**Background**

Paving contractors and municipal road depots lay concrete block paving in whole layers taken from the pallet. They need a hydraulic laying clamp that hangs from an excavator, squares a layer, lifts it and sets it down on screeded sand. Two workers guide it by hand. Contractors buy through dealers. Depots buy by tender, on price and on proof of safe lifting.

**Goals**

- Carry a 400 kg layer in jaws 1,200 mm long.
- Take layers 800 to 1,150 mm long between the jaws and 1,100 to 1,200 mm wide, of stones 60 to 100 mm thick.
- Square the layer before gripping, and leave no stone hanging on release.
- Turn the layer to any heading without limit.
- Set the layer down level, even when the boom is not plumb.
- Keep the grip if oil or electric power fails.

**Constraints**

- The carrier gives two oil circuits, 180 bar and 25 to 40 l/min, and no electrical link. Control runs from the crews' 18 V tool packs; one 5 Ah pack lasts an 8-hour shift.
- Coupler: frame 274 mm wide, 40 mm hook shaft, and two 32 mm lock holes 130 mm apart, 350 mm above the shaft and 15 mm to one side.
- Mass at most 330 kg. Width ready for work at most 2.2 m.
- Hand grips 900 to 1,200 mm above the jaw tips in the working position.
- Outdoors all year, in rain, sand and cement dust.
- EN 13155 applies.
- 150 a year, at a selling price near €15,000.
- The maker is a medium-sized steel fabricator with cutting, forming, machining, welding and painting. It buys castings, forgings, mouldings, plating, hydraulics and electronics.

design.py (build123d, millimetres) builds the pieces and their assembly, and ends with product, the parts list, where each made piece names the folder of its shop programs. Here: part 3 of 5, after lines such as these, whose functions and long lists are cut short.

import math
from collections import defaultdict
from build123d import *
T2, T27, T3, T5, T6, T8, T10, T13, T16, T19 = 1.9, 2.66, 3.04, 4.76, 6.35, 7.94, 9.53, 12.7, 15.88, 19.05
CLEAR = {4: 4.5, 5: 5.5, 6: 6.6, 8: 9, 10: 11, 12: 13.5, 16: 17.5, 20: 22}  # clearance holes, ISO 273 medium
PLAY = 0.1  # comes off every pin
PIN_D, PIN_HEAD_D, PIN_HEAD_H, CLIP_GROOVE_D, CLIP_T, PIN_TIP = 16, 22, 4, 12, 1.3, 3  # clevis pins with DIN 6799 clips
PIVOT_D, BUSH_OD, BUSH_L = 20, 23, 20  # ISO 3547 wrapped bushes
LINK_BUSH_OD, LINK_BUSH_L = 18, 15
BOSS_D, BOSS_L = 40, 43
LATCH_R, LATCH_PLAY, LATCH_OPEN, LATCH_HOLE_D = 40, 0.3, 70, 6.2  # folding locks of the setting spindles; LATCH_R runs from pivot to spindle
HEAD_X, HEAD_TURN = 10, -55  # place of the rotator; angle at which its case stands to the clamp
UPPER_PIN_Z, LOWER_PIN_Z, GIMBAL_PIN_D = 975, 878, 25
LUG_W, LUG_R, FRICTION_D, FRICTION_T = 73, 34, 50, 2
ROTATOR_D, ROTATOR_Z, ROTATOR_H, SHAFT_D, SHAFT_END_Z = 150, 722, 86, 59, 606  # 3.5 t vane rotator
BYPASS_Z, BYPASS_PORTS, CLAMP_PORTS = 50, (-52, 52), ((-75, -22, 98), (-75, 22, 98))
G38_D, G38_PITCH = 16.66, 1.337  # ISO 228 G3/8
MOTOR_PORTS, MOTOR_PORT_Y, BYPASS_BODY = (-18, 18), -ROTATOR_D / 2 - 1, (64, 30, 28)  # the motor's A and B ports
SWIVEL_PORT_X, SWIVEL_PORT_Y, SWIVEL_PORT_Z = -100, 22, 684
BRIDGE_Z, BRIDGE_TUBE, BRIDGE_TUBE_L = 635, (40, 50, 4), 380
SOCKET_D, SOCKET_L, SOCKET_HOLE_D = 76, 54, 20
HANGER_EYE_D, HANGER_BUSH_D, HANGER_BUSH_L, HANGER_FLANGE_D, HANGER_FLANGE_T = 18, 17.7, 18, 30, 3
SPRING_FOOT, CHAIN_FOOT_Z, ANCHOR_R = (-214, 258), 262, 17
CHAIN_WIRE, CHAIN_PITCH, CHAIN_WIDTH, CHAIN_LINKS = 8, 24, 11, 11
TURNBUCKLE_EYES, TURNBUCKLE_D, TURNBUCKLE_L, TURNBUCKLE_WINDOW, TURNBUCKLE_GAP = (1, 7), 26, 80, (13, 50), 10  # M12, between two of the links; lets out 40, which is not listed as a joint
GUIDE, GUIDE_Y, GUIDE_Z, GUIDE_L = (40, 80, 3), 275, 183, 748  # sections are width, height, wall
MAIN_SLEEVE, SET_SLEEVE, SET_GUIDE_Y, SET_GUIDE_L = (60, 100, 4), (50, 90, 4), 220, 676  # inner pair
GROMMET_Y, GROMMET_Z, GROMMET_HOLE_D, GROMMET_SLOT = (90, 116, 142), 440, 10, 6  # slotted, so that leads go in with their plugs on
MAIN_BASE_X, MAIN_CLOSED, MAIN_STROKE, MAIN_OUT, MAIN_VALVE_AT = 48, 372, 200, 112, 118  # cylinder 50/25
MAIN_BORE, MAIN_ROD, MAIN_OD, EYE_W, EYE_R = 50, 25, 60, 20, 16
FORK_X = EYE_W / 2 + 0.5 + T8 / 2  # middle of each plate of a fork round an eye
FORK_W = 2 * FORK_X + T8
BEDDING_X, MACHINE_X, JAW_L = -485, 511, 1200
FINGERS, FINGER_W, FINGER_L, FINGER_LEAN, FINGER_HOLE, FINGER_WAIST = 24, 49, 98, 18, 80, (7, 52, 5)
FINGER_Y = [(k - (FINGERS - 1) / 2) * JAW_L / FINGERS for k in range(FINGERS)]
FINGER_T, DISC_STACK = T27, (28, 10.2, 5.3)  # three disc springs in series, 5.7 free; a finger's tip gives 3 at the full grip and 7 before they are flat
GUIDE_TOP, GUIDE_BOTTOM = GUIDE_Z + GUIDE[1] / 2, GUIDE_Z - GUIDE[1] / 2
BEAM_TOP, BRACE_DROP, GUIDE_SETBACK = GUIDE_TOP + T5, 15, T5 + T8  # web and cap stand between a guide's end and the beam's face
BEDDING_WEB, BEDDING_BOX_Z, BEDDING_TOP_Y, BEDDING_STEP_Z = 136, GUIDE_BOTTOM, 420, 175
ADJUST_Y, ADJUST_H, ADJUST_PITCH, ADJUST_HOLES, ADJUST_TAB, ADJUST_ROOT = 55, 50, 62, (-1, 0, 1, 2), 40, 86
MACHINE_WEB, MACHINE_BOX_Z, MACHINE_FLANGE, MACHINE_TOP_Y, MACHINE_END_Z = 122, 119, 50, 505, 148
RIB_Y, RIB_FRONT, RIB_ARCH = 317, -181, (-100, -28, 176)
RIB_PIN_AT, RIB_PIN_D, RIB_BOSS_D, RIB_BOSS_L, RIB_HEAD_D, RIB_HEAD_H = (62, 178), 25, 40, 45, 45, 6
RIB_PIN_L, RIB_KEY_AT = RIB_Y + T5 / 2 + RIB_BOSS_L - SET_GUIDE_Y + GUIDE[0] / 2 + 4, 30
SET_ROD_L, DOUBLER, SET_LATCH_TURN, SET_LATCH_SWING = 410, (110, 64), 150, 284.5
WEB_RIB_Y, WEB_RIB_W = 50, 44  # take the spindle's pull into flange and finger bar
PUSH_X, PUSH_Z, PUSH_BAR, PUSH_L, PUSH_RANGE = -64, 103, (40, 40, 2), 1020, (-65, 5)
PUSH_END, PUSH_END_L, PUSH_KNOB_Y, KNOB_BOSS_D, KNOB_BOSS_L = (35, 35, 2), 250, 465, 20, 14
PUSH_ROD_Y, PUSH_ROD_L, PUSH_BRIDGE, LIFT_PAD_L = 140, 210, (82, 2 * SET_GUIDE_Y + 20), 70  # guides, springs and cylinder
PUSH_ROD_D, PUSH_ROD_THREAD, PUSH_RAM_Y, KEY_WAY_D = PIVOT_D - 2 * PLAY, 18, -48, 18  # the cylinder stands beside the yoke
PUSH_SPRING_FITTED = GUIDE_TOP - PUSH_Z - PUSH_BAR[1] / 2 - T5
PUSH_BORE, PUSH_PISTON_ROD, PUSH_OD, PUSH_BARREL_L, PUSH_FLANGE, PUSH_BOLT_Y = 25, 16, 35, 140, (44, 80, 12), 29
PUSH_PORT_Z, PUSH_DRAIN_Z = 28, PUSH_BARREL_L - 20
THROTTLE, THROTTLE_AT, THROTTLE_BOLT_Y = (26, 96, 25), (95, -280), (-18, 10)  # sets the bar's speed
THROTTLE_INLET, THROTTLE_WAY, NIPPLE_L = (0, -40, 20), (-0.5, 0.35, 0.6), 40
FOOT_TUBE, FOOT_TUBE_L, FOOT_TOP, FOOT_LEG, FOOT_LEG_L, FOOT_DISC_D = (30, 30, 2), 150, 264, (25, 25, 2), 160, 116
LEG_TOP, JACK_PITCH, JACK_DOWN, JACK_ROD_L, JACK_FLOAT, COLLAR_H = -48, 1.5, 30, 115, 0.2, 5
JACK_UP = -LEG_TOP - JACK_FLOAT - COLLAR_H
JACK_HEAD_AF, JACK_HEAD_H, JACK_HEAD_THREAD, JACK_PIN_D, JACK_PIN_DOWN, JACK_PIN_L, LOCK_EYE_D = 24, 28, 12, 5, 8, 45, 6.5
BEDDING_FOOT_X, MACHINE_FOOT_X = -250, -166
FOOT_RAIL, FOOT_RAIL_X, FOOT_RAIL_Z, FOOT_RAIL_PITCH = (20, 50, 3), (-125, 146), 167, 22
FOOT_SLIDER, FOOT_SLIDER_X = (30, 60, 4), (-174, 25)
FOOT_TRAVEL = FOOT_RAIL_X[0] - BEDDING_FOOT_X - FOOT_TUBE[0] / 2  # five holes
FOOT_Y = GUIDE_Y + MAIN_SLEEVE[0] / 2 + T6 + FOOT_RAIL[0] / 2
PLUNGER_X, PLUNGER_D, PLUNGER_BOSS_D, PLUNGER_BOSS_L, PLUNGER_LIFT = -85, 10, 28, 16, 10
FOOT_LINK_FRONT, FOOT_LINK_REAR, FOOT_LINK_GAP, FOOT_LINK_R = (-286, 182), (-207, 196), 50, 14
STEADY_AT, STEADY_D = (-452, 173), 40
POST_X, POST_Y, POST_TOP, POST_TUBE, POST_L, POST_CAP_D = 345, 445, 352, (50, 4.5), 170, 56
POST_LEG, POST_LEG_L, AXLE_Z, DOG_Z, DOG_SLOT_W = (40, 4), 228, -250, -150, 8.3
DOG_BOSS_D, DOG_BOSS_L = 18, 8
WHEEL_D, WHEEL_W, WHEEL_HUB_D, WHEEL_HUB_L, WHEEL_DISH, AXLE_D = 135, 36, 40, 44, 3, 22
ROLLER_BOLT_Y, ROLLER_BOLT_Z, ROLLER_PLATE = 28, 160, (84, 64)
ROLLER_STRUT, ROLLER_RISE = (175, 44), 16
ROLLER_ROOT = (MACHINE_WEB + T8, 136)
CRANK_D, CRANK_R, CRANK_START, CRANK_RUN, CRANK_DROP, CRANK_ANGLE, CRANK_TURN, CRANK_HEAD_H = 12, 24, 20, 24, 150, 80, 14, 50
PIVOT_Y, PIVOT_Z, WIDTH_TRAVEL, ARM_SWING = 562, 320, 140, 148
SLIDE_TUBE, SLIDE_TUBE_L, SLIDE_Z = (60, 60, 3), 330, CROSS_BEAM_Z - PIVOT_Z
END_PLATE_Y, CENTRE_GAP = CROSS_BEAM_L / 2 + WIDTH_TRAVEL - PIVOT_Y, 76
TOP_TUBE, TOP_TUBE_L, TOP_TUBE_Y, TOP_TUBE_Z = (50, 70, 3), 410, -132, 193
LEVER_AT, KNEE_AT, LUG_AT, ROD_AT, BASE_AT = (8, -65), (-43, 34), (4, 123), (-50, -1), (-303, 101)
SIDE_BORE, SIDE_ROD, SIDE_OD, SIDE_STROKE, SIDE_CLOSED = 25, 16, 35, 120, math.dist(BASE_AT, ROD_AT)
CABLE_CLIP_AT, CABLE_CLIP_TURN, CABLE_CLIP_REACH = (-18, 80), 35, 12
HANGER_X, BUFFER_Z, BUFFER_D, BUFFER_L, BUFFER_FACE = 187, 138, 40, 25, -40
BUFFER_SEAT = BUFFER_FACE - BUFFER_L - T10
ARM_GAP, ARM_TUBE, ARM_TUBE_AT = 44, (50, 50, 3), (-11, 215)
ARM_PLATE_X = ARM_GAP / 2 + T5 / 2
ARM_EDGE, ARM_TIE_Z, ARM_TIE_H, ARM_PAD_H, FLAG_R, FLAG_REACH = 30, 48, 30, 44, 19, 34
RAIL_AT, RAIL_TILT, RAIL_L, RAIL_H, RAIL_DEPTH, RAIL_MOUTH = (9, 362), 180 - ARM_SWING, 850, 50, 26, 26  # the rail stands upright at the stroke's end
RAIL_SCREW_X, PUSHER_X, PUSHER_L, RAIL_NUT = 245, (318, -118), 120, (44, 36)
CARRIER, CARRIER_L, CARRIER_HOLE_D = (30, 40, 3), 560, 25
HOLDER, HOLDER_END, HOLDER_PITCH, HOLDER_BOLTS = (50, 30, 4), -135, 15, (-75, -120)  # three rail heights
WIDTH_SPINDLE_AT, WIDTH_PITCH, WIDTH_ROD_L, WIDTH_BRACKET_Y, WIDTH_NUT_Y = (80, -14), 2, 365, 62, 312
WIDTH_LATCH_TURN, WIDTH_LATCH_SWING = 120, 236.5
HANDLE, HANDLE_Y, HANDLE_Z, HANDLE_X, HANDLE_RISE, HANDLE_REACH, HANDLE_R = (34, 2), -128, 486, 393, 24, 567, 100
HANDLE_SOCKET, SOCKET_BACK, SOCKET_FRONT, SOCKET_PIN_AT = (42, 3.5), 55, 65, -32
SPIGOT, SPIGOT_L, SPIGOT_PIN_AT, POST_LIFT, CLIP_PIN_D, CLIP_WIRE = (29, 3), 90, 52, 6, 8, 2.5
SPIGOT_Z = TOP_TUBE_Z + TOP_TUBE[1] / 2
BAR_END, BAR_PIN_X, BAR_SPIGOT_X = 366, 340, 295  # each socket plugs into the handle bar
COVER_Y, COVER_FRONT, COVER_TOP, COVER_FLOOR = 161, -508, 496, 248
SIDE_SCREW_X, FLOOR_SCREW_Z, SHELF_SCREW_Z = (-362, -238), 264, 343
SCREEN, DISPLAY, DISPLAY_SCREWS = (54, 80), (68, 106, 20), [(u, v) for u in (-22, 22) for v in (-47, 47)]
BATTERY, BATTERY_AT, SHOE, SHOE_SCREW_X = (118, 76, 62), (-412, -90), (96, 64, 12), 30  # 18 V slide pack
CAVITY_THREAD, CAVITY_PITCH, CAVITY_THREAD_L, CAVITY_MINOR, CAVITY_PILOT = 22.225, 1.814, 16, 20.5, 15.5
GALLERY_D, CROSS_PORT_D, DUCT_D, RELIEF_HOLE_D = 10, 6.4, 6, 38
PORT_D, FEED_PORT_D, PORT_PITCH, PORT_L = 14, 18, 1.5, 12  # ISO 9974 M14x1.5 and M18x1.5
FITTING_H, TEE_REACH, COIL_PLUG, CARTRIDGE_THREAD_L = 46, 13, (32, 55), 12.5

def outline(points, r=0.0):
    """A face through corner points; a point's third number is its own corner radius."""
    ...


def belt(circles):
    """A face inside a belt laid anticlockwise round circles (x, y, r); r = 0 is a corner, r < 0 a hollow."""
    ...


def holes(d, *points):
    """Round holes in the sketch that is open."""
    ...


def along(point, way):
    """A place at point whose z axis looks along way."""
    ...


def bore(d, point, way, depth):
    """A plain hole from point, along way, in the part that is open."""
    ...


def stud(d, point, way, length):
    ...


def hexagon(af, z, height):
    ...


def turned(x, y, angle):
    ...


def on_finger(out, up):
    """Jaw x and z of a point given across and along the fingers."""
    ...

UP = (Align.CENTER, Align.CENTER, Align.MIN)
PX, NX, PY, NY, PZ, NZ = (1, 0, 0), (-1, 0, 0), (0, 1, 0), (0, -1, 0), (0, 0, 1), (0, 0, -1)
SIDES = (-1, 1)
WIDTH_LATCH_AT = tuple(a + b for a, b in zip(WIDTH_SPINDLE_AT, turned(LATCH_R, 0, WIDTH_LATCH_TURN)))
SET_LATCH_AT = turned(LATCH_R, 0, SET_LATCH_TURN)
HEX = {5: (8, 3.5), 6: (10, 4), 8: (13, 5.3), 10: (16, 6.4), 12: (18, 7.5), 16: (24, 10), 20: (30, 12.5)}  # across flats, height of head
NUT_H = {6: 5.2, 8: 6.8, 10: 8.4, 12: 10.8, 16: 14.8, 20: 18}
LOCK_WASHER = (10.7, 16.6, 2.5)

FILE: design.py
def make_chain():  # all links as one solid
    span, eye = BRIDGE_Z - CHAIN_FOOT_Z, HANGER_EYE_D / 2 + CHAIN_WIRE
    first = (span - CHAIN_LINKS * CHAIN_PITCH) / 2
    (low, high), half = TURNBUCKLE_EYES, TURNBUCKLE_L / 2
    centre, reach = first + (low + high + 1) / 2 * CHAIN_PITCH, ((high - low - 1) * CHAIN_PITCH + 2 - CHAIN_WIRE) / 2
    with BuildPart() as part:
        for k in (*range(-1, low + 1), *range(high, CHAIN_LINKS + 1)):
            middle = first + (k + 0.5) * CHAIN_PITCH
            with BuildPart(mode=Mode.PRIVATE) as link:
                with BuildSketch(Plane.XZ if k % 2 else Plane.YZ):
                    if k in (-1, CHAIN_LINKS):  # forged eye, flat
                        end, throat = (0, first - 1 - CHAIN_WIDTH / 2) if k < 0 else (span, span - first + 1 + CHAIN_WIDTH / 2)
                        add(belt([(0, end, eye), (0, throat, CHAIN_WIDTH / 2 + CHAIN_WIRE)]))
                        holes(HANGER_EYE_D, (0, end))
                        with Locations((0, throat + math.copysign(6, end - throat))):
                            SlotCenterToCenter(12, CHAIN_WIDTH, rotation=90, mode=Mode.SUBTRACT)
                    else:
                        with Locations((0, middle)):
                            SlotOverall(CHAIN_PITCH - 2 + 2 * CHAIN_WIRE, CHAIN_WIDTH + 2 * CHAIN_WIRE, rotation=90)
                            SlotOverall(CHAIN_PITCH - 2, CHAIN_WIDTH, rotation=90, mode=Mode.SUBTRACT)
                extrude(amount=CHAIN_WIRE / 2, both=True)
                chamfer(link.edges().filter_by(Axis.Y if k % 2 else Axis.X, reverse=True), 2.3)
            add(link.part)
        stud(TURNBUCKLE_D, (0, 0, centre - half), PZ, TURNBUCKLE_L)
        with Locations((0, 0, centre)):  # the window shows the rods' ends
            Box(TURNBUCKLE_WINDOW[0], 2 * TURNBUCKLE_D, TURNBUCKLE_WINDOW[1], mode=Mode.SUBTRACT)
        for side in SIDES:
            stud(12, (0, 0, centre + side * reach), (0, 0, -side), reach - TURNBUCKLE_GAP / 2)
            hexagon(HEX[12][0], centre + side * (half + 3) - 3, 6)  # locknut
    return part.part


# ---- Bought units
def nipple(point, way, length=22, d=15):
    """A hose ferrule on the unit that is open."""
    stud(d, point, way, length)


def make_rotator_case():
    lug_z = LOWER_PIN_Z - ROTATOR_Z
    with BuildPart() as part:
        stud(ROTATOR_D - 30, (0, 0, 0), PZ, ROTATOR_H)
        for z in (0, ROTATOR_H - 24):
            stud(ROTATOR_D, (0, 0, z), PZ, 24)
        with PolarLocations(ROTATOR_D / 2 - 10, 10, 0):
            Cylinder(6, ROTATOR_H + 6, align=UP)
        with BuildSketch(Plane.XZ):
            add(belt([(0, lug_z, LUG_R), (-44, ROTATOR_H, 0), (44, ROTATOR_H, 0)]))
            holes(GIMBAL_PIN_D, (0, lug_z))
        extrude(amount=LUG_W / 2, both=True)
        with Locations((0, MOTOR_PORT_Y + BYPASS_BODY[1] / 2, BYPASS_Z)):
            Box(*BYPASS_BODY)
        for x, y, z in CLAMP_PORTS:
            stud(20, (x + 22, y, ROTATOR_H), PZ, 22)
            nipple((x + 22, y, z), NX, 22, 18)
        for x in MOTOR_PORTS:
            bore(G38_D, (x, MOTOR_PORT_Y, BYPASS_Z), PY, 15)
        bore(70.1, (0, 0, 0), PZ, 60)
        bore(100.1, (0, 0, 25), PZ, 35)
    return part.part


def make_rotator_shaft():
    with BuildPart() as part:
        stud(SHAFT_D, (0, 0, SHAFT_END_Z), PZ, 60)
        stud(92, (0, 0, BRIDGE_Z + SOCKET_L / 2), PZ, ROTATOR_Z - BRIDGE_Z - SOCKET_L / 2 - 1)
        stud(70, (0, 0, ROTATOR_Z - 1), PZ, 30)
        stud(100, (0, 0, ROTATOR_Z + 25.05), PZ, 34.9)
        for side in SIDES:
            nipple((-30, side * SWIVEL_PORT_Y, SWIVEL_PORT_Z), NX, -30 - SWIVEL_PORT_X, 20)
        bore(SOCKET_HOLE_D + PLAY, (0, -SHAFT_D, BRIDGE_Z), PY, 2 * SHAFT_D)
    return part.part


def make_bypass_block():
    middle = -BYPASS_BODY[1] / 2
    with BuildPart() as part:
        with Locations((0, middle, 0)):
            Box(*BYPASS_BODY)
        for x in BYPASS_PORTS:
            stud(22, (0, middle, 0), (x, 0, 0), abs(x) + 11)
            nipple((x, middle, 0), PZ, 44, 19)
        for x in MOTOR_PORTS:
            bore(G38_D + 0.3, (x, 0, 0), NY, BYPASS_BODY[1])
    return part.part


def make_banjo_bolt():
    with BuildPart() as part:
        hexagon(22, 0, 8)
        stud(G38_D, (0, 0, 0), NZ, BYPASS_BODY[1] + 12)
        bore(9, (0, 0, -8), NZ, BYPASS_BODY[1] + 4)
        bore(6, (-G38_D, 0, -BYPASS_BODY[1] / 2), PX, 2 * G38_D)
    return part.part


def cylinder_barrel(bore_d, rod, outer, closed_l, stroke, eye_w, valve_at=40, sensed=False):
    """z runs from the base eye along the rod; the eye's pin lies along x; the ports look along y."""
    end = closed_l - 35
    with BuildPart() as part:
        stud(2 * EYE_R, (-eye_w / 2, 0, 0), PX, eye_w)
        with Locations((0, 0, 16)):
            Box(EYE_W - 2, 24, 16)
        stud(outer, (0, 0, 22), PZ, end - 22)
        with Locations((0, outer / 2 + 8, valve_at)):  # load-holding valve, and the pipe to the rod side
            Box(38, 24, 36)
        stud(8, (0, outer / 2 + 3, 30), PZ, end - 50)
        for side in SIDES:
            nipple((side * 10, outer / 2 + 20, valve_at), PY)
        if sensed:  # test port on the held side of the check valve
            bore(PORT_D, (-19, outer / 2 + 9, valve_at), PX, PORT_L + 1)
        bore(bore_d, (0, 0, 32), PZ, stroke + 25)
        bore(rod + PLAY, (0, 0, 32), PZ, end)
        bore(PIN_D, (-eye_w / 2, 0, 0), PX, eye_w)
    return part.part


def cylinder_rod(bore_d, rod, closed_l, eye_w):
    with BuildPart() as part:
        stud(bore_d - PLAY, (0, 0, 32 - closed_l), PZ, 25)
        stud(rod, (0, 0, 32 - closed_l), PZ, closed_l - 40)
        stud(2 * EYE_R, (-eye_w / 2, 0, 0), PX, eye_w)
        bore(PIN_D, (-eye_w / 2, 0, 0), PX, eye_w)
    return part.part


def make_push_off_barrel():
    with BuildPart() as part:
        Box(*PUSH_FLANGE, align=UP)
        stud(PUSH_OD, (0, 0, 0), PZ, PUSH_BARREL_L)
        nipple((0, 0, PUSH_PORT_Z), PX, NIPPLE_L)
        nipple((0, 0, PUSH_DRAIN_Z), NX, NIPPLE_L)
        for side in SIDES:
            bore(CLEAR[8], (0, side * PUSH_BOLT_Y, 0), PZ, PUSH_FLANGE[2])
        bore(PUSH_BORE, (0, 0, 35), PZ, PUSH_RANGE[1] - PUSH_RANGE[0] + 20)
        bore(PUSH_PISTON_ROD + PLAY, (0, 0, 0), PZ, 40)
    return part.part


def make_push_off_piston():
    piston_z = PUSH_SPRING_FITTED + T8 + 35 - PUSH_RANGE[0]
    with BuildPart() as part:
        stud(PUSH_PISTON_ROD, (0, 0, 0), PZ, piston_z)
        stud(PUSH_BORE - PLAY, (0, 0, piston_z), PZ, 20)
        bore(10, (0, 0, 0), PZ, 22)
    return part.part


def make_throttle_valve():
    width, length, height = THROTTLE
    with BuildPart() as part:
        Box(*THROTTLE, align=UP)
        stud(12, (0, 34, height), PZ, 14)
        stud(20, (0, 34, height + 14), PZ, 14)
        nipple(THROTTLE_INLET, THROTTLE_WAY, NIPPLE_L)
        nipple((0, length / 2, height / 2), PY)
        for y in THROTTLE_BOLT_Y:
            bore(CLEAR[6], (0, y, 0), PZ, height)
    return part.part


def make_cartridge(lands, coils):
    with BuildPart() as part:
        stud(11, (0, 0, 0), NZ, lands[-1][2])
        for _, d, depth in lands:  # sealed lands, with a groove at each port
            stud(d, (0, 0, -depth), NZ, 8)
        stud(CAVITY_THREAD, (0, 0, 0), NZ, CARTRIDGE_THREAD_L)
        hexagon(25.4, 0, 10)
        stud(14, (0, 0, 10), PZ, 14 + 42 * coils)
        for k in range(coils):
            stud(37, (0, 0, 14 + 42 * k), PZ, 40)
        if coils:
            with Locations((COIL_PLUG[0] - 10, 0, COIL_PLUG[1])):  # three-pole plug
                Box(20, 18, 30)
    return part.part


def make_feed_fitting():
    with BuildPart() as part:
        stud(FEED_PORT_D, (0, 0, 0), NZ, PORT_L - 2)
        hexagon(24, 0, 12)
        nipple((0, 0, 12), PZ, FITTING_H - 12, 20)
        bore(GALLERY_D, (0, 0, -PORT_L), PZ, PORT_L + FITTING_H)
    return part.part


def make_fitting(outlets, orifice=DUCT_D):
    with BuildPart() as part:
        stud(PORT_D, (0, 0, 0), NZ, PORT_L - 2)
        hexagon(19, 0, 9)
        stud(14, (0, 0, 9), PZ, 12)
        if len(outlets) > 1:
            stud(13, (0, -TEE_REACH - 7, 18), PY, 2 * TEE_REACH + 14)
        for y in outlets:
            nipple((0, y, 20), PZ, FITTING_H - 20, 16)
        bore(orifice, (0, 0, -PORT_L), PZ, PORT_L)
        bore(DUCT_D, (0, 0, 4 - PORT_L), PZ, PORT_L + 14)
        for y in outlets:
            bore(DUCT_D, (0, y, 16), PZ, FITTING_H)
        if len(outlets) > 1:
            bore(DUCT_D + 1, (0, -TEE_REACH - 4, 18), PY, 2 * TEE_REACH + 8)
    return part.part


def make_plug():
    with BuildPart() as part:
        stud(PORT_D, (0, 0, 0), NZ, PORT_L - 2)
        stud(19, (0, 0, 0), PZ, 3)
        with BuildSketch(Plane.XY.offset(3)):
            RegularPolygon(3, 6, major_radius=False)
        extrude(amount=-6, mode=Mode.SUBTRACT)
    return part.part


def make_transducer():
    with BuildPart() as part:
        stud(PORT_D, (0, 0, 0), NZ, PORT_L - 2)
        hexagon(22, 0, 9)
        stud(21, (0, 0, 9), PZ, 30)
        stud(12, (0, 0, 39), PZ, 10)
    return part.part


def make_gauge():
    with BuildPart() as part:
        stud(PORT_D, (0, 0, 0), NZ, PORT_L - 2)
        hexagon(17, 0, 22)
        stud(54, (-12, 0, 46), PX, 24)
        bore(48, (-12, 0, 46), PX, 1.5)
    return part.part


def make_proximity_switch(d, af, reach, length):
    with BuildPart() as part:
        stud(d, (0, 0, -reach), PZ, length)
        hexagon(af, 0, 4)
    return part.part


def make_hose_coupling():
    with BuildPart() as part:
        stud(22, (0, 0, 0), PZ, 34)
        hexagon(24, 34, 12)
        stud(20, (0, 0, 46), PZ, 26)
    return part.part


def make_buffer():
    with BuildPart() as part:
        stud(BUFFER_D, (0, 0, 0), PZ, BUFFER_L)
        fillet(part.edges().sort_by(Axis.Z)[-1], 4)
        stud(8, (0, 0, 0), NZ, 8)
    return part.part


def make_plunger_case():
    with BuildPart() as part:
        stud(16, (0, 0, 0), NZ, PLUNGER_BOSS_L)
        hexagon(22, 0, 10)
        stud(14, (0, 0, 10), PZ, 12)
        bore(PLUNGER_D + PLAY, (0, 0, -PLUNGER_BOSS_L), PZ, PLUNGER_BOSS_L + PLUNGER_LIFT)
        bore(6 + PLAY, (0, 0, 0), PZ, 22)
    return part.part


def make_plunger_pin():
    with BuildPart() as part:
        stud(PLUNGER_D, (0, 0, 0), NZ, PLUNGER_BOSS_L + PLUNGER_LIFT - 1)
        stud(6, (0, 0, 0), PZ, 22)
        stud(30, (0, 0, 22), PZ, 16)
        fillet(part.edges().sort_by(Axis.Z)[-1], 5)
    return part.part


def make_grommet():
    with BuildPart() as part:
        stud(GROMMET_HOLE_D, (0, 0, 0), PZ, T5)
        stud(GROMMET_HOLE_D + 1.6, (0, 0, 0), NZ, 2)
        stud(GROMMET_HOLE_D + 4, (0, 0, T5), PZ, 2)
        bore(5.5, (0, 0, -2), PZ, T5 + 4)
    return part.part


def make_cable_clip():
    """The screw goes through the origin; the cable runs along y."""
    with BuildPart() as part:
        with Locations((CABLE_CLIP_REACH / 2 - 4, 0, 0)):
            Box(CABLE_CLIP_REACH + 4, 12, 1.6, align=UP)
        stud(10, (CABLE_CLIP_REACH, -6, 5.1), PY, 12)
        bore(5.2, (CABLE_CLIP_REACH, -6, 5.1), PY, 12)
        bore(5.3, (0, 0, 0), PZ, 1.6)
    return part.part


def make_star_knob():
    with BuildPart() as part:
        with BuildSketch(Plane.XY.offset(26)):
            Circle(19)
            with PolarLocations(23, 6):
                Circle(7, mode=Mode.SUBTRACT)
        extrude(amount=9)
        stud(10, (0, 0, 0), PZ, 26)
    return part.part


def make_lid_knob():
    with BuildPart() as part:
        stud(26, (0, 0, 0), PZ, 38)
        fillet(part.edges().sort_by(Axis.Z)[-1], 4)
        bore(6, (0, 0, 0), PZ, 14)
    return part.part


def make_display():
    with BuildPart() as part:
        with Locations((0, 0, -T2)):
            Box(*DISPLAY, align=(Align.CENTER, Align.CENTER, Align.MAX))
            Box(*SCREEN, T2 + 1, align=UP)
        for u, v in DISPLAY_SCREWS:
            bore(4, (u, v, -T2), NZ, 10)
    return part.part


def make_main_switch():
    with BuildPart() as part:
        Box(21, 15, 2, align=UP)
        Box(16.6, 10, 4.5, align=UP)
        Box(19, 12.7, 11, align=(Align.CENTER, Align.CENTER, Align.MAX))
        Box(7.8, 4.8, 17.1, align=(Align.CENTER, Align.CENTER, Align.MAX))
    return part.part


def make_status_lamp():
    with BuildPart() as part:
        stud(30, (0, 0, 0), PZ, 10)
        fillet(part.edges().sort_by(Axis.Z)[-1], 7)
        stud(16, (0, 0, 0), NZ, 16)
    return part.part


SHOE_RAIL = [(-20, 0), (20, 0), (20, 4), (26, 4), (26, 8), (-26, 8), (-26, 4), (-20, 4)]  # the pack's T-slide


def make_battery_shoe():
    length, width, height = SHOE
    with BuildPart() as part:
        Box(*SHOE, align=UP)
        extrude(Plane.YZ.offset(-length / 2) * outline([(y, z + height) for y, z in SHOE_RAIL]), length)
        with Locations((BATTERY[0] / 2 + 5, 0, 0)):  # contact block
            Box(10, width, height + 20, align=UP)
        with Locations((length / 2, 0, 0)):
            Box(BATTERY[0] - length, width, height, align=UP)
        with Locations((-length / 2 + 12, 0, height + 8)):  # notch for the pack's latch
            Box(6, 20, 2, mode=Mode.SUBTRACT)
        for side in SIDES:
            bore(4, (side * SHOE_SCREW_X, 0, 0), PZ, 10)
    return part.part


def make_battery():
    with BuildPart() as part:
        Box(*BATTERY, align=UP)
        fillet(part.edges().filter_by(Axis.Z) + part.edges().group_by(Axis.Z)[-1], 7)
        extrude(Plane.YZ.offset(-SHOE[0] / 2) * outline([(y + math.copysign(0.2, y), z + 0.2 * (z - 6) / 2) for y, z in SHOE_RAIL]), BATTERY[0], mode=Mode.SUBTRACT)
        with Locations((-SHOE[0] / 2 + 12, 0, 7.9)):  # latch
            Box(5.6, 19, 1)
    return part.part


# ---- Putting it together
places, bodies = defaultdict(list), defaultdict(list, adapter=[])
joins, joints, stops, loops, couples, springs, drives, cables = [], [], [], [], [], [], [], []
CLAMP = Pos(0, 0, -on_finger(FINGER_T, 0)[1])  # the fingers touch the floor
HEAD = CLAMP * Pos(HEAD_X, 0, 0) * Rot(0, 0, HEAD_TURN)
BEDDING = CLAMP * Pos(BEDDING_X, 0, 0) * Rot(0, 0, 180)
MACHINE = CLAMP * Pos(MACHINE_X, 0, 0)
MAIN_RAM = Location(Plane(origin=(MAIN_BASE_X, 0, GUIDE_Z), x_dir=NY, z_dir=NX))
GRIP_SENSOR = MAIN_RAM * along((-19, MAIN_OD / 2 + 9, MAIN_VALVE_AT), NX)
CABLE_CLIP = Location(Plane(origin=(CENTRE_GAP / 2 + T6, *CABLE_CLIP_AT), x_dir=(0, *turned(-1, 0, CABLE_CLIP_TURN)), z_dir=PX))
HAND = {-1: "near", 1: "far"}


def spot(frame, *point):
    return [round(v, 3) for v in (frame * Pos(*point)).position]


def heading(frame, way):
    return [round(v, 5) for v in (frame * Pos(*way)).position - frame.position]


def copies(name, piece):
    return [at * piece for at in places[name]]


class Bench:
    """A group that is built aside, in its own coordinates, and the steps that build it."""

    def __init__(self, name, body, frame=CLAMP):
        self.name, self.body, self.frame, self.steps = name, body, frame, []

    def aside(self, name, body=None, at=Location()):
        return Bench(name, body or self.body, self.frame * at)

    def step(self, names, way, travel):
        self.steps.append({"put": names, "from": heading(self.frame, way), "travel": travel} if self.steps else {"put": names})

    def by_way_of(self, *moves):
        """The last copy comes in by several straight moves, listed from its place outward."""
        self.steps[-1] = {"put": self.steps[-1]["put"], "path": [heading(self.frame, move) for move in moves]}

    def copy(self, piece, at, body=None):
        places[piece].append(self.frame * at)
        bodies[body or self.body].append(f"{piece}-{len(places[piece])}")
        return f"{piece}-{len(places[piece])}"

    def put(self, piece, at=Location(), way=None, to=(), join="weld", body=None, travel=80):
        """Fits one copy, or a list of them in one step, from way (its own z axis, if none is given), and joins it to others."""
        spots = at if isinstance(at, list) else [at]
        names = [self.copy(piece, one, body) for one in spots]
        self.step(names, way or heading(spots[0], PZ), travel)
        joins.extend([name, other, join] for name in names for other in ([to] if isinstance(to, str) else to))
        return names if isinstance(at, list) else names[0]

    def unit(self, way, *parts, travel=150):
        """Fits the fixed and the moving part of a bought unit."""
        names = [self.copy(*part) for part in parts]
        self.step(names, way, travel)
        return names

    def take(self, group, way, travel=200):
        first = not self.steps
        self.steps.append({"group": group.name, "steps": group.steps})
        self.steps.append({"put": ["@" + group.name]} if first else {"put": ["@" + group.name], "from": heading(self.frame, way), "travel": travel})

    def bolt(self, screw, point, way, nut=None, grip=0, body=None, into=()):
        """A screw whose head bears at point and looks along way, with its locknut, or threadlocked into a tapped piece."""
        name = self.put(screw, along(point, way), to=into, join="glue", body=body, travel=int(screw.rpartition("x")[2]) + 5)
        if nut:
            self.put(nut, along(Vector(point) - Vector(way) * grip, -Vector(way)), body=body, travel=25)
        return name

    def pin(self, piece, point, way, grip, body=None):
        """A clevis pin, centred on point, with its head toward way, and its clip."""
        self.put(piece, along(Vector(point) + Vector(way) * grip / 2, -Vector(way)), way, body=body, travel=grip + 12)
        at = Location(Plane(origin=Vector(point) - Vector(way) * (grip / 2 + 0.5), x_dir=PZ, z_dir=-Vector(way)))
        self.put("Pin clip", at, NZ, body=body, travel=22)

    def joint(self, name, kind, on, moves, at, axis, **words):
        joints.append({"name": name, "type": kind, "on": on, "moves": moves, "at": spot(self.frame, *at), "axis": heading(self.frame, axis), **words})

    def loop(self, between, at, axis=PX):
        loops.append({"between": between, "at": spot(self.frame, *at), "axis": heading(self.frame, axis)})

def jack_spindle(bench, name):
    """The M10 spindle of a foot or roller, through the cap that is there, with its collar."""
    spindle, head_z = bench.aside(f"{name} spindle", f"{name} spindle"), T5 + JACK_FLOAT
    rod = spindle.put("Jack spindle", Pos(0, 0, head_z + JACK_HEAD_THREAD))
    collar = spindle.put("Thin nut M10", Pos(0, 0, -JACK_FLOAT - COLLAR_H), PZ, rod, "glue")  # threadlocked
    bench.take(spindle, NZ, FOOT_TUBE_L + 50)
    return rod, collar, head_z


def jack_joints(bench, name, rod, collar, nut, **words):
    turns = [360 * travel / JACK_PITCH for travel in (-JACK_DOWN, JACK_UP)]
    bench.joint(f"{name} spindle", "hinge", bench.body, f"{name} spindle", (0, 0, 0), NZ, range=turns, after={f"{name} lock": 150})
    bench.joint(f"{name} height", "slide", bench.body, name, (0, 0, LEG_TOP), PZ, range=[-JACK_DOWN, JACK_UP], **words)
    couples.append({"follows": f"{name} height", "drive": f"{name} spindle", "ratio": JACK_PITCH / 360, "between": [nut, rod]})
    stops.append({"joint": f"{name} height", "at": JACK_UP, "between": [nut, collar]})


def jack_head(bench, name, piece, height, rod, head_z, lock):
    """Head, folding lock and their cross pin; lock fits the stirrup or crank."""
    pin_z = head_z + height - JACK_PIN_DOWN
    head = bench.put(piece, Pos(0, 0, head_z) * Rot(0, 0, 90), PZ, rod, "glue", f"{name} spindle")  # threadlocked
    bench.put("Set screw M5x6", along((-11, 0, head_z + JACK_HEAD_THREAD / 2), NX), body=f"{name} spindle", travel=10)
    lock(pin_z)
    bench.put("Lock pin", along((-JACK_PIN_L / 2, 0, pin_z), PX), PX, head, "press", f"{name} spindle", JACK_PIN_L + 2)
    bench.joint(f"{name} lock", "hinge", f"{name} spindle", f"{name} lock", (0, 0, pin_z), PX, slack=True)


def fit_latch(bench, name, piece, screw, at, grip, head, swing, rest, flip=False):
    """The folding lock of a setting spindle. at has its origin at the pivot, on the face that carries it, and its x axis toward the spindle's head."""
    latch = bench.aside(name, at=at)
    latch.steps = bench.steps
    fork = latch.put(piece, Pos(0, 0, LATCH_PLAY / 2 + T5 * flip) * Rot(180 * flip, 0, 0), PZ, body=f"{name} lock")
    latch.bolt(screw, (0, 0, T5 + LATCH_PLAY), PZ, "Locknut M6", T5 + LATCH_PLAY + grip)
    latch.joint(f"{name} lock", "hinge", bench.body, f"{name} lock", (0, 0, T5 / 2), NZ if flip else PZ, range=[0, swing], holds_by="hand")
    stops.extend({"joint": f"{name} lock", "at": end, "between": [fork, other]} for end, other in ((0, head), (swing, rest)))


def fit_foot(parent, name, at):
    """Spindle, stirrup and leg into a foot tube that is there."""
    bench = parent.aside(name, at=at)
    bench.steps = parent.steps
    rod, collar, head_z = jack_spindle(bench, name)
    jack_head(bench, name, "Spindle head", JACK_HEAD_H, rod, head_z, lambda z: bench.put("Lock stirrup", Pos(0, 0, z), PY, body=f"{name} lock", travel=45))
    leg = bench.aside(f"{name} leg", name)
    tube = leg.put("Foot leg", Pos(0, 0, LEG_TOP))
    nut = leg.put("Foot nut", Pos(0, 0, LEG_TOP), PZ, tube)
    leg.put("Foot disc", Pos(0, 0, LEG_TOP - FOOT_LEG_L), NZ, tube)
    bench.take(leg, NZ, 130)
    jack_joints(bench, name, rod, collar, nut, comes_out=True)


def fit_fingers(bench):
    lean = Rot(0, FINGER_LEAN, 0)
    bolt_axis = lambda out: [lean * Pos(out, y, FINGER_HOLE) * Rot(0, 90, 0) for y in FINGER_Y]
    bench.put("Finger", [Pos(0, y, 0) * lean for y in FINGER_Y], heading(lean, NX), travel=25)
    bench.put("Bolt M10x30", [at * Rot(0, 180, 0) for at in bolt_axis(0)], travel=33)
    bench.put("Disc spring stack", bolt_axis(FINGER_T + T6), travel=20)
    bench.put("Locknut M10", bolt_axis(FINGER_T + T6 + DISC_STACK[2]), travel=20)


def build_bedding_jaw():
    bench = Bench("bedding jaw", "bedding jaw", BEDDING)
    beam = bench.put("Bedding beam")
    bar = bench.put("Bedding finger bar", way=NX, to=beam, travel=200)
    for side in SIDES:
        bench.put("Adjusting bar", Pos(0, side * ADJUST_Y, GUIDE_Z), NX, [beam, bar], travel=200)
        guide = bench.aside(f"{HAND[side]} bedding guide")
        tube = guide.put("Bedding guide", Pos(0, side * GUIDE_Y, GUIDE_Z))
        cap = guide.put("Guide cap", Pos(BEDDING_WEB - GUIDE_SETBACK, side * GUIDE_Y, GUIDE_Z), PX, tube)
        bench.take(guide, NX)
        joins.extend([[cap, beam, "weld"], [tube, beam, "weld"], [tube, bar, "weld"]])
    fit_fingers(bench)
    return bench


def build_roller(side):
    name = f"{HAND[side]} roller"
    bench = Bench(name, "machine jaw", MACHINE * Pos(0, side * POST_Y, 0))
    plate = bench.put("Roller plate", Pos(MACHINE_WEB, 0, ROLLER_BOLT_Z))
    arm = bench.put("Roller arm", way=PX, to=plate)
    bench.put("Roller strut", Pos(ROLLER_ROOT[0], 0, ROLLER_ROOT[1]) * Rot(0, -ROLLER_RISE, 0) * Pos(20, 0, 0), NZ, arm)
    post = bench.aside(name, at=Pos(POST_X, 0, POST_TOP))
    post.steps = bench.steps
    tube = post.put("Post tube", way=PX, to=arm)
    post.put("Post cap", to=tube)
    boss = post.put("Dog boss", along((POST_TUBE[0] / 2, 0, DOG_Z), PX), to=tube)
    top = post.aside(name, at=Rot(0, 0, 90 + side * CRANK_TURN))
    top.steps = bench.steps
    rod, collar, head_z = jack_spindle(top, name)

    def fit_crank(z):
        crank = top.aside(f"{name} crank", f"{name} lock", Pos(0, 0, z))
        crank.put("Crank", way=PY, to=crank.put("Crank fork", Pos(0, CRANK_START, 0) * Rot(0, 0, 180)))
        top.take(crank, PZ, 180)

    jack_head(top, name, "Crank head", CRANK_HEAD_H, rod, head_z, fit_crank)
    leg = post.aside(f"{name} leg", name)
    inner = leg.put("Post leg", Pos(0, 0, LEG_TOP))
    nut = leg.put("Post nut", Pos(0, 0, LEG_TOP), PZ, inner)
    out, face = (0, side, 0), POST_LEG[0] / 2
    leg.put("Axle sleeve", along((0, -side * (face + 1), AXLE_Z), out), to=inner, travel=100)
    post.take(leg, NZ, 140)
    dog = post.bolt("Bolt M8x16", (POST_TUBE[0] / 2 + DOG_BOSS_L, 0, DOG_Z), PX, into=boss)
    post.put("Wheel", along((0, side * (face + 0.5), AXLE_Z), out), body=f"{name} wheel")
    post.put("Washer M16", along((0, side * (face + WHEEL_HUB_L + 1), AXLE_Z), out), body=name)
    post.bolt("Bolt M16x110", (0, side * (face + WHEEL_HUB_L + 4), AXLE_Z), out, "Locknut M16", 2 * face + WHEEL_HUB_L + 5, name)
    jack_joints(top, name, rod, collar, nut)
    stops.append({"joint": f"{name} height", "at": -JACK_DOWN, "between": [inner, dog]})
    post.joint(f"{name} wheel", "hinge", name, f"{name} wheel", (0, side * (face + WHEEL_HUB_L / 2), AXLE_Z), PY)
    return bench


def fit_push_off(jaw, bridge):
    bench = jaw.aside("push-off", "push-off", Pos(PUSH_X, 0, 0))
    top = PUSH_Z + PUSH_BAR[1] / 2
    seat, inside = top + T5, top - PUSH_BAR[2]
    bar = bench.put("Push-off bar", Pos(0, 0, PUSH_Z))
    for y in (-PUSH_ROD_Y, PUSH_RAM_Y, PUSH_ROD_Y):
        bench.put("Lifting pad", Pos(0, y, top), to=bar)
    for side in SIDES:
        bench.put("Knob boss", Pos(0, side * PUSH_KNOB_Y, top), to=bar)
    for side in SIDES:  # the rods float on their screws, which are tightened once the rods stand in their bushes
        rod = bench.put("Push-off rod", Pos(0, side * PUSH_ROD_Y, seat))
        bench.put("Cap screw M10x20", along((0, side * PUSH_ROD_Y, inside), NZ), to=rod, join="glue")  # threadlocked
    for side in SIDES:  # each end pulls out 90 to make 1200; that slide is not listed as a joint
        rest = PUSH_Z - PUSH_BAR[1] / 2 + PUSH_BAR[2] + PUSH_END[1] / 2
        bench.put("Push-off end", Pos(0, side * PUSH_L / 2, rest) * Rot(0, 0, 90 - 90 * side), (0, side, 0), travel=PUSH_END_L + 10)
        bench.put("Star knob", Pos(0, side * PUSH_KNOB_Y, rest + PUSH_END[1] / 2))
        coil = bench.put("Push-off spring", Pos(0, side * PUSH_ROD_Y, seat), travel=PUSH_ROD_L + 10)
        springs.append({"copy": coil, "from": ["push-off", spot(bench.frame, 0, side * PUSH_ROD_Y, seat)], "to": ["machine jaw", spot(bench.frame, 0, side * PUSH_ROD_Y, GUIDE_TOP)]})
    jaw.take(bench, NZ, 330)
    unit = jaw.unit(PZ, ("Push-off barrel", Pos(PUSH_X, PUSH_RAM_Y, GUIDE_TOP + T8)), ("Push-off piston", Pos(PUSH_X, PUSH_RAM_Y, seat), "push-off"))
    for side in SIDES:
        jaw.bolt("Cap screw M8x20", (PUSH_X, PUSH_RAM_Y + side * PUSH_BOLT_Y, GUIDE_TOP + T8 + PUSH_FLANGE[2]), PZ, into=bridge)
    jaw.put("Cap screw M10x20", along((PUSH_X, PUSH_RAM_Y, inside), NZ), to=unit[1], join="glue", body="push-off")  # threadlocked
    jaw.put("Throttle valve", Pos(*THROTTLE_AT, BEAM_TOP))
    for y in THROTTLE_BOLT_Y:
        jaw.bolt("Bolt M6x40", (THROTTLE_AT[0], THROTTLE_AT[1] + y, BEAM_TOP + THROTTLE[2]), PZ, "Locknut M6", THROTTLE[2] + T5)
    jaw.joint("push-off", "slide", "machine jaw", "push-off", (PUSH_X, 0, GUIDE_TOP), PZ, range=list(PUSH_RANGE))
    stops.extend({"joint": "push-off", "at": end, "between": unit} for end in PUSH_RANGE)
    drives.append({"joint": "push-off", "by": unit, "rated": 3600, "peak": 4200, "speed": 100, "brake": True})  # rod side at 160 and 180 bar, against 20


def build_machine_jaw():
    bench = Bench("machine jaw", "machine jaw", MACHINE)
    beam = bench.put("Machine beam")
    bar = bench.put("Machine finger bar", way=NX, to=beam, travel=200)
    bench.put("Spindle doubler", Pos(MACHINE_WEB, 0, GUIDE_Z), PX, beam)
    for side in SIDES:
        bench.put("Web rib", Pos(0, side * WEB_RIB_Y, 0), NX, [beam, bar], travel=120)
    guides, feet, bosses = [], {}, []
    for side in SIDES:
        stool = bench.put("Guide stool", Pos(MACHINE_WEB - GUIDE_SETBACK, side * SET_GUIDE_Y, MACHINE_BOX_Z), NX, bar, travel=120)
        guide = bench.aside(f"{HAND[side]} machine guide")
        guides.append(guide.put("Machine guide", Pos(0, side * SET_GUIDE_Y, GUIDE_Z)))
        cap = guide.put("Guide cap", Pos(MACHINE_WEB - GUIDE_SETBACK, side * SET_GUIDE_Y, GUIDE_Z), PX, guides[-1])
        bench.take(guide, NX)
        joins.extend([[cap, beam, "weld"], [guides[-1], beam, "weld"], [guides[-1], stool, "weld"]])
        out, face = (0, side, 0), RIB_Y + T5 / 2
        rib = bench.put("Jaw rib", Pos(0, side * RIB_Y, 0), out, [beam, bar], travel=300)
        bench.put("Rib boss", Pos(RIB_PIN_AT[0], side * face, RIB_PIN_AT[1]) * Rot(-90 * side, 0, 0) * Rot(0, 0, 90), to=rib, travel=240)
        feet[side] = Pos(MACHINE_FOOT_X, side * (face + FOOT_TUBE[0] / 2), FOOT_TOP) * Rot(0, 0, 90 - 90 * side)
        bench.put("Foot cap", feet[side], to=bench.put("Foot tube", feet[side], out, rib))
    bridge = bench.put("Push-off bridge", Pos(PUSH_X, 0, GUIDE_TOP), to=guides)
    for side in SIDES:
        bosses.append(bench.put("Pivot boss", Pos(PUSH_X, side * PUSH_ROD_Y, GUIDE_TOP), to=bridge))
    for side, boss in zip(SIDES, bosses):
        fit_bushes(bench, boss, Pos(PUSH_X, side * PUSH_ROD_Y, GUIDE_TOP), BOSS_L)
        bench.put("Rib pin", Pos(RIB_PIN_AT[0], side * (RIB_Y + T5 / 2 + RIB_BOSS_L), RIB_PIN_AT[1]) * Rot(90 * side, 0, 0) * Rot(0, 0, 90), (0, side, 0), travel=RIB_PIN_L + 5)
        bench.bolt("Bolt M8x55", (RIB_PIN_AT[0], side * (RIB_Y + T5 / 2 + RIB_KEY_AT), RIB_PIN_AT[1] + RIB_BOSS_D / 2), PZ, "Locknut M8", RIB_BOSS_D)
    fit_fingers(bench)
    fit_push_off(bench, bridge)
    for side in SIDES:
        fit_foot(bench, f"{HAND[side]} machine foot", feet[side])
        bench.take(build_roller(side), PX)
        for step in SIDES:
            bench.bolt("Bolt M12x30", (MACHINE_WEB + T8, side * POST_Y + step * ROLLER_BOLT_Y, ROLLER_BOLT_Z), PX, "Locknut M12", T8 + T5)
    head = MACHINE_WEB + T10 + JACK_FLOAT
    spindle = bench.aside("jaw spindle", "jaw spindle", Pos(0, 0, GUIDE_Z))
    rod = spindle.put("Jaw spindle", along((head + NUT_H[20], 0, 0), PX))
    nut = spindle.put("Nut M20", Location(Plane(origin=(head, 0, 0), x_dir=(0, *SET_LATCH_AT), z_dir=PX)) * Rot(0, 0, 90), to=rod)
    bench.take(spindle, PX, SET_ROD_L + 10)
    thrust = bench.put("Locknut M20", along((MACHINE_WEB - T5 - JACK_FLOAT, 0, GUIDE_Z), NX), to=rod, join="glue", body=spindle.body, travel=SET_ROD_L)  # threadlocked
    y, z = SET_LATCH_AT
    fit_latch(bench, spindle.body, "Jaw latch", "Bolt M6x30", Location(Plane(origin=(MACHINE_WEB + T10, y, GUIDE_Z + z), x_dir=(0, -y, -z), z_dir=PX)), T10 + T5, nut, SET_LATCH_SWING, nut)
    return bench, rod, thrust


def fit_bushes(bench, boss, at, length):
    bench.put("Pivot bush", at * Pos(0, 0, 0.5), heading(at, NZ), boss, "press", travel=BUSH_L + 5)
    bench.put("Pivot bush", at * Pos(0, 0, length - BUSH_L - 0.5), heading(at, PZ), boss, "press", travel=BUSH_L + 5)


def fit_flag_pin(bench, name, piece, at, way, grip, body, plate):
    """A pin with a welded flag, put in from way (1 or -1 along x) and screwed to the plate whose face is at."""
    x, y, z = at
    pin = bench.aside(name, body)
    pin.put("Pin flag", Pos(x + way * T5 / 2, y, z), (way, 0, 0), pin.put(piece, along(at, (-way, 0, 0))))
    bench.take(pin, (way, 0, 0), grip + 10)
    bench.bolt("Bolt M5x10", (x + way * T5, y, z + FLAG_REACH), (way, 0, 0), body=body, into=plate)


def build_arm(carriage, hand):
    bench = carriage.aside(f"{hand} arm", f"{hand} arm")
    rail_at = Pos(0, *RAIL_AT) * Rot(-RAIL_TILT, 0, 0)
    tube = bench.put("Arm tube", Pos(0, *ARM_TUBE_AT) * Rot(-RAIL_TILT, 0, 0))
    for side in SIDES:
        bench.put("Arm lug", Pos(side * FORK_X, 0, 0), NZ, tube)
    outers = {}
    for side in SIDES:
        x = side * HANGER_X
        inner = bench.put("Arm plate", Pos(x - side * ARM_PLATE_X, 0, 0), (side, 0, 0), tube)
        pad = bench.put("Arm pad", Pos(x, BUFFER_FACE, BUFFER_Z), (side, 0, 0), inner)
        outer = outers[side] = bench.put("Arm plate", Pos(x + side * ARM_PLATE_X, 0, 0), (side, 0, 0), pad)
        bench.put("Arm tie", Pos(x, ARM_EDGE, ARM_TIE_Z + 7), PY, [inner, outer])
        bench.put("Arm seat", rail_at * Pos(x, 0, 0), heading(rail_at, NY), [inner, outer])
    rail = bench.aside(f"{hand} rail", at=rail_at)
    carrier = rail.put("Rail carrier", Pos(0, -CARRIER[0] / 2, 0))
    for side in SIDES:
        rail.put("Rail holder", Pos(side * HANGER_X, 0, 0) * Rot(0, 0, 180), NZ, carrier)
    rail.put("Side rail", way=PY)
    for x in PUSHER_X:
        rail.put("Rail nut", Pos(x, RAIL_DEPTH - T27, 0), (math.copysign(1, x), 0, 0), travel=RAIL_L / 2 - abs(x) + 30)
    for side in SIDES:
        rail.put("Cap screw M10x20", along((side * RAIL_SCREW_X, T27, 0), PY))
        rail.put("Locknut M10", along((side * RAIL_SCREW_X, -CARRIER[2], 0), NY))
    for k, x in enumerate(PUSHER_X):  # pushers shift every other row by half a stone
        pusher = rail.aside(f"{hand} pusher {k + 1}")
        pusher.put("Bolt M16x120", along((x, PUSHER_L + 8, 0), PY))
        pusher.put("Nut M16", along((x, RAIL_DEPTH + 3, 0), PY), NY)
        pusher.put("Large washer M16", along((x, RAIL_DEPTH, 0), PY), NY)
        rail.take(pusher, PY, 60)
    bench.take(rail, heading(rail_at, NY))
    for side in SIDES:
        for z in HOLDER_BOLTS:
            bench.put("Lock washer M10", rail_at * along((side * HANGER_X, -HOLDER[2], z), NY))
            bench.put("Bolt M10x16", rail_at * along((side * HANGER_X, -HOLDER[2] - LOCK_WASHER[2], z), NY))
    return bench, outers


def fit_handle(carriage, hand):
    bench = carriage.aside(f"{hand} handle")
    at = Pos(0, HANDLE_Y, HANDLE_Z) * Rot(HANDLE_RISE, 0, 0)
    bar = bench.put("Handle bar", Pos(0, HANDLE_Y, HANDLE_Z))
    posts = [bench.put("Handle post", Pos(side * HANGER_X, HANDLE_Y, SPIGOT_Z), NZ, bar) for side in SIDES]
    bench.put("Handle panel", Pos(0, HANDLE_Y, HANDLE_Z - HANDLE[0] / 2), NZ, [bar, *posts], travel=260)
    for side in SIDES:
        tee = bench.aside(f"{hand} handle tee {side + 1}", at=at)
        socket = tee.put("Handle socket", Pos(side * HANDLE_X, 0, 0))
        tee.put("Socket spigot", Rot(0, 0, 90 - 90 * side), (-side, 0, 0), socket)
        bench.take(tee, (side, 0, 0), SPIGOT_L + 10)
        clip = at * Location(Plane(origin=(side * BAR_PIN_X, 0, 0), x_dir=PZ, z_dir=PY))
        bench.unit(heading(at, PY), ("Post pin", clip), ("Post bail", clip), travel=60)
    bench.put("Handle loop", at, heading(at, PY), travel=140)
    for side in SIDES:
        clip = at * Pos(side * HANDLE_X, SOCKET_PIN_AT, 0) * Rot(0, 0, 90 - 90 * side)
        bench.unit(heading(at, PZ), ("Socket pin", clip), ("Socket bail", clip), travel=60)
    carriage.take(bench, PZ, 120)
    for side in SIDES:
        clip = Pos(side * HANGER_X, HANDLE_Y, SPIGOT_Z + SPIGOT_PIN_AT) * Rot(0, 90 * side, 0) * Rot(0, 0, -90)
        carriage.unit((side, 0, 0), ("Post pin", clip), ("Post bail", clip), travel=60)


def side_frame(side):
    return CLAMP * Rot(0, 0, 90 - 90 * side) * Pos(0, PIVOT_Y, PIVOT_Z)


def cylinder_place(base, eye):
    return Location(Plane(origin=(0, *base), x_dir=NX, z_dir=(0, eye[0] - base[0], eye[1] - base[1])))


def fit_side(main, side, beam, width_nut):
    hand = HAND[side]
    body, plate_x = f"{hand} carriage", (CENTRE_GAP + T6) / 2
    bench = Bench(body, body, side_frame(side))
    slide = bench.put("Slide tube", Pos(0, END_PLATE_Y, SLIDE_Z))
    end = bench.put("End plate", Pos(0, END_PLATE_Y, SLIDE_Z), PY, slide)
    plates = [bench.put("Centre plate", Pos(k * plate_x, 0, 0), (k, 0, 0), end) for k in SIDES]
    bench.put("Width bracket", Pos(0, WIDTH_BRACKET_Y, 0), PX, plates[1])
    top = bench.put("Top tube", Pos(0, TOP_TUBE_Y, TOP_TUBE_Z), PZ, plates)
    bosses = []
    for k in SIDES:
        hanger = bench.put("Hanger", Pos(k * HANGER_X, 0, 0), NZ, top)
        bosses.append(bench.put("Pivot boss", along((k * HANGER_X - BOSS_L / 2, 0, 0), PX), (k, 0, 0), hanger))
        bench.put("Buffer seat", Pos(k * HANGER_X, BUFFER_SEAT, BUFFER_Z), PY, hanger)
        bench.put("Spigot", Pos(k * HANGER_X, HANDLE_Y, SPIGOT_Z), to=top)
    for k, boss in zip(SIDES, bosses):
        fit_bushes(bench, boss, along((k * HANGER_X - BOSS_L / 2, 0, 0), PX), BOSS_L)
        bench.put("Rubber buffer", along((k * HANGER_X, BUFFER_FACE - BUFFER_L, BUFFER_Z), PY))

    linkage = bench.aside(f"{hand} linkage", f"{hand} lever")
    hub_at = along(((1 - CENTRE_GAP) / 2, *LEVER_AT), PX)
    hub = linkage.put("Lever hub", hub_at)
    for k in SIDES:
        linkage.put("Lever plate", Pos(k * FORK_X, 0, 0), (k, 0, 0), hub)
    fit_bushes(linkage, hub, hub_at, CENTRE_GAP - 1)
    link = linkage.aside(f"{hand} link", f"{hand} link")
    link.put("Link bush", [along((-LINK_BUSH_L / 2, *at), PX) for at in (KNEE_AT, LUG_AT)], PX, link.put("Link"), "press")
    linkage.take(link, PZ, 60)
    linkage.pin("Fork pin", (0, *KNEE_AT), PX, FORK_W)
    ram = cylinder_place(BASE_AT, ROD_AT)
    unit = linkage.unit(heading(ram, NZ), ("Side barrel", ram, f"{hand} barrel"), ("Side piston", ram * Pos(0, 0, SIDE_CLOSED), f"{hand} piston"))
    linkage.pin("Fork pin", (0, *ROD_AT), PX, FORK_W)
    bench.take(linkage, PY, 500)
    bench.pin("Base pin", (0, *BASE_AT), PX, CENTRE_GAP + 2 * T6)
    fit_flag_pin(bench, f"{hand} lever pin", "Lever pin", (CENTRE_GAP / 2 + T6, *LEVER_AT), 1, CENTRE_GAP + 2 * T6, body, plates[1])
    bench.put("Arm switch", along((CENTRE_GAP / 2 + T6, *ROD_AT), PX))
    bench.put("Cable clip", CABLE_CLIP)
    bench.bolt("Bolt M5x8", (CENTRE_GAP / 2 + T6 + 1.6, *CABLE_CLIP_AT), PX, into=plates[1])

    x, z = WIDTH_SPINDLE_AT
    head = WIDTH_BRACKET_Y + T13 + JACK_FLOAT
    spindle = bench.aside(f"{hand} width spindle", f"{hand} width spindle")
    rod = spindle.put("Width spindle", along((x, head + NUT_H[16], z), PY))
    across, up = turned(-1, 0, WIDTH_LATCH_TURN)
    nut = spindle.put("Nut M16", Location(Plane(origin=(x, head, z), x_dir=(across, 0, up), z_dir=PY)) * Rot(0, 0, 90), to=rod)
    bench.take(spindle, PY, WIDTH_ROD_L + 10)
    bench.put("Locknut M16", along((x, WIDTH_BRACKET_Y - JACK_FLOAT, z), NY), to=rod, join="glue", body=spindle.body, travel=WIDTH_ROD_L)  # threadlocked
    pivot = Location(Plane(origin=(WIDTH_LATCH_AT[0], WIDTH_BRACKET_Y + T13, WIDTH_LATCH_AT[1]), x_dir=(across, 0, up), z_dir=PY))
    fit_latch(bench, spindle.body, "Width latch", "Bolt M6x25", pivot, T13, nut, WIDTH_LATCH_SWING, plates[1], flip=True)

    arm, outers = build_arm(bench, hand)
    bench.take(arm, PY)
    for k in SIDES:
        fit_flag_pin(bench, f"{hand} arm pin {k + 1}", "Arm pin", (k * (HANGER_X + ARM_GAP / 2 + T5), 0, 0), k, ARM_GAP + 2 * T5, f"{hand} arm", outers[k])
    bench.pin("Fork pin", (0, *LUG_AT), NX, FORK_W, f"{hand} arm")
    fit_handle(bench, hand)
    main.take(bench, (0, side, 0), 400)
    stop = main.put("Locknut M16", CLAMP.inverse() * bench.frame * along((x, WIDTH_NUT_Y - PIVOT_Y, z), NY), to=rod, join="glue", body=spindle.body, travel=40)  # threadlocked

    bench.joint(f"{hand} width", "slide", "frame", body, (0, END_PLATE_Y, SLIDE_Z), NY, range=[0, WIDTH_TRAVEL])
    bench.joint(spindle.body, "hinge", body, spindle.body, (x, WIDTH_BRACKET_Y, z), NY, range=[0, 360 * WIDTH_TRAVEL / WIDTH_PITCH], after={f"{spindle.body} lock": LATCH_OPEN})
    couples.append({"follows": f"{hand} width", "drive": spindle.body, "ratio": WIDTH_PITCH / 360, "between": [width_nut, rod]})
    stops.extend([{"joint": f"{hand} width", "at": 0, "between": [stop, width_nut]}, {"joint": f"{hand} width", "at": WIDTH_TRAVEL, "between": [end, beam]}])
    bench.joint(f"{hand} arm", "hinge", body, f"{hand} arm", (0, 0, 0), NX, range=[0, ARM_SWING])
    bench.joint(f"{hand} lever", "hinge", body, f"{hand} lever", (0, *LEVER_AT), NX)
    bench.joint(f"{hand} link", "hinge", f"{hand} lever", f"{hand} link", (0, *KNEE_AT), NX)
    bench.joint(f"{hand} barrel", "hinge", body, f"{hand} barrel", (0, *BASE_AT), NX)
    bench.joint(f"{hand} piston", "slide", f"{hand} barrel", f"{hand} piston", (0, *BASE_AT), heading(ram, PZ), range=[0, SIDE_STROKE])
    bench.loop([f"{hand} link", f"{hand} arm"], (0, *LUG_AT))
    bench.loop([f"{hand} piston", f"{hand} lever"], (0, *ROD_AT))
    # Both arms close on their cylinders' ends with the rails upright, which centres the layer: 1160 to 1440 apart, or 960 to 1240 on the extenders.
    # The rails then reach 66, 51 or 36 below the feet as these are set, by the holders' holes: for stones of 80, 60 and 50.
    # The torque changes along the stroke: rated is the least (lifting, near the top), peak the most (closing, at the stones)
    drives.append({"joint": f"{hand} arm", "by": unit, "rated": 90, "peak": 920, "speed": 105, "brake": True})


def fit_bedding_foot(main, side, rail):
    name, out = f"{HAND[side]} bedding foot", (0, side, 0)
    face = FOOT_Y + FOOT_SLIDER[0] / 2
    bench = Bench(f"{name} slider", f"{name} slider")
    slider = bench.put("Foot slider", Pos(0, side * FOOT_Y, FOOT_RAIL_Z) * Rot(90 - 90 * side, 0, 0))
    bench.put("Plunger boss", along((PLUNGER_X, side * face, FOOT_RAIL_Z), out), to=slider)
    cheek = bench.put("Slider cheek", Pos(0, side * (face + T8 / 2), 0), out, slider)
    for drop in (0, FOOT_LINK_GAP):
        bench.put("Foot link", Pos(0, side * (face + 1.5 * T8), -drop), out)
        bench.bolt("Bolt M8x16", (FOOT_LINK_REAR[0], side * (face + 2 * T8), FOOT_LINK_REAR[1] - drop), out, into=cheek)
    holder, at = bench.aside(f"{name} holder"), Pos(BEDDING_FOOT_X, side * FOOT_Y, FOOT_TOP) * Rot(0, 0, 90 - 90 * side)
    tube = holder.put("Foot tube", at)
    holder.put("Foot cap", at, to=tube)
    cheek = holder.put("Foot cheek", Pos(0, side * (face + T8 / 2), 0), out, tube)
    holder.put("Steady pad", along((STEADY_AT[0], side * face, STEADY_AT[1]), (0, -side, 0)))
    holder.bolt("Bolt M16x40", (STEADY_AT[0], side * (face + T8), STEADY_AT[1]), out)
    bench.take(holder, (0, -side, 0))
    for drop in (0, FOOT_LINK_GAP):
        bench.bolt("Bolt M8x16", (FOOT_LINK_FRONT[0], side * (face + 2 * T8), FOOT_LINK_FRONT[1] - drop), out, into=cheek)
    fit_foot(bench, name, at)
    main.take(bench, NX, 300)
    mouth = (PLUNGER_X, side * (face + PLUNGER_BOSS_L), FOOT_RAIL_Z)
    plunger = main.unit(out, ("Plunger case", along(mouth, out), bench.body), ("Plunger pin", along(mouth, out), f"{name} plunger"), travel=40)
    main.joint(f"{name} place", "slide", "frame", bench.body, (PLUNGER_X, side * FOOT_Y, FOOT_RAIL_Z), PX, range=[0, FOOT_TRAVEL],
               after={f"{name} plunger": PLUNGER_LIFT}, holds_by=[plunger[1], rail], comes_out=True)
    main.joint(f"{name} plunger", "slide", bench.body, f"{name} plunger", mouth, out, range=[0, PLUNGER_LIFT], holds_by=plunger)
    stops.append({"joint": f"{name} place", "at": FOOT_TRAVEL, "between": [tube, rail]})
    stops.extend({"joint": f"{name} plunger", "at": end, "between": plunger} for end in (0, PLUNGER_LIFT))


def fit_tray(main, piece, screw_z):
    bench = main.aside(piece.lower())
    tray = bench.put(piece)
    for side in SIDES:
        bench.put("Clinch nut M6", [along((x, side * (COVER_Y - T2), screw_z), (0, -side, 0)) for x in SIDE_SCREW_X], to=tray, join="press", travel=15)
    return bench, tray
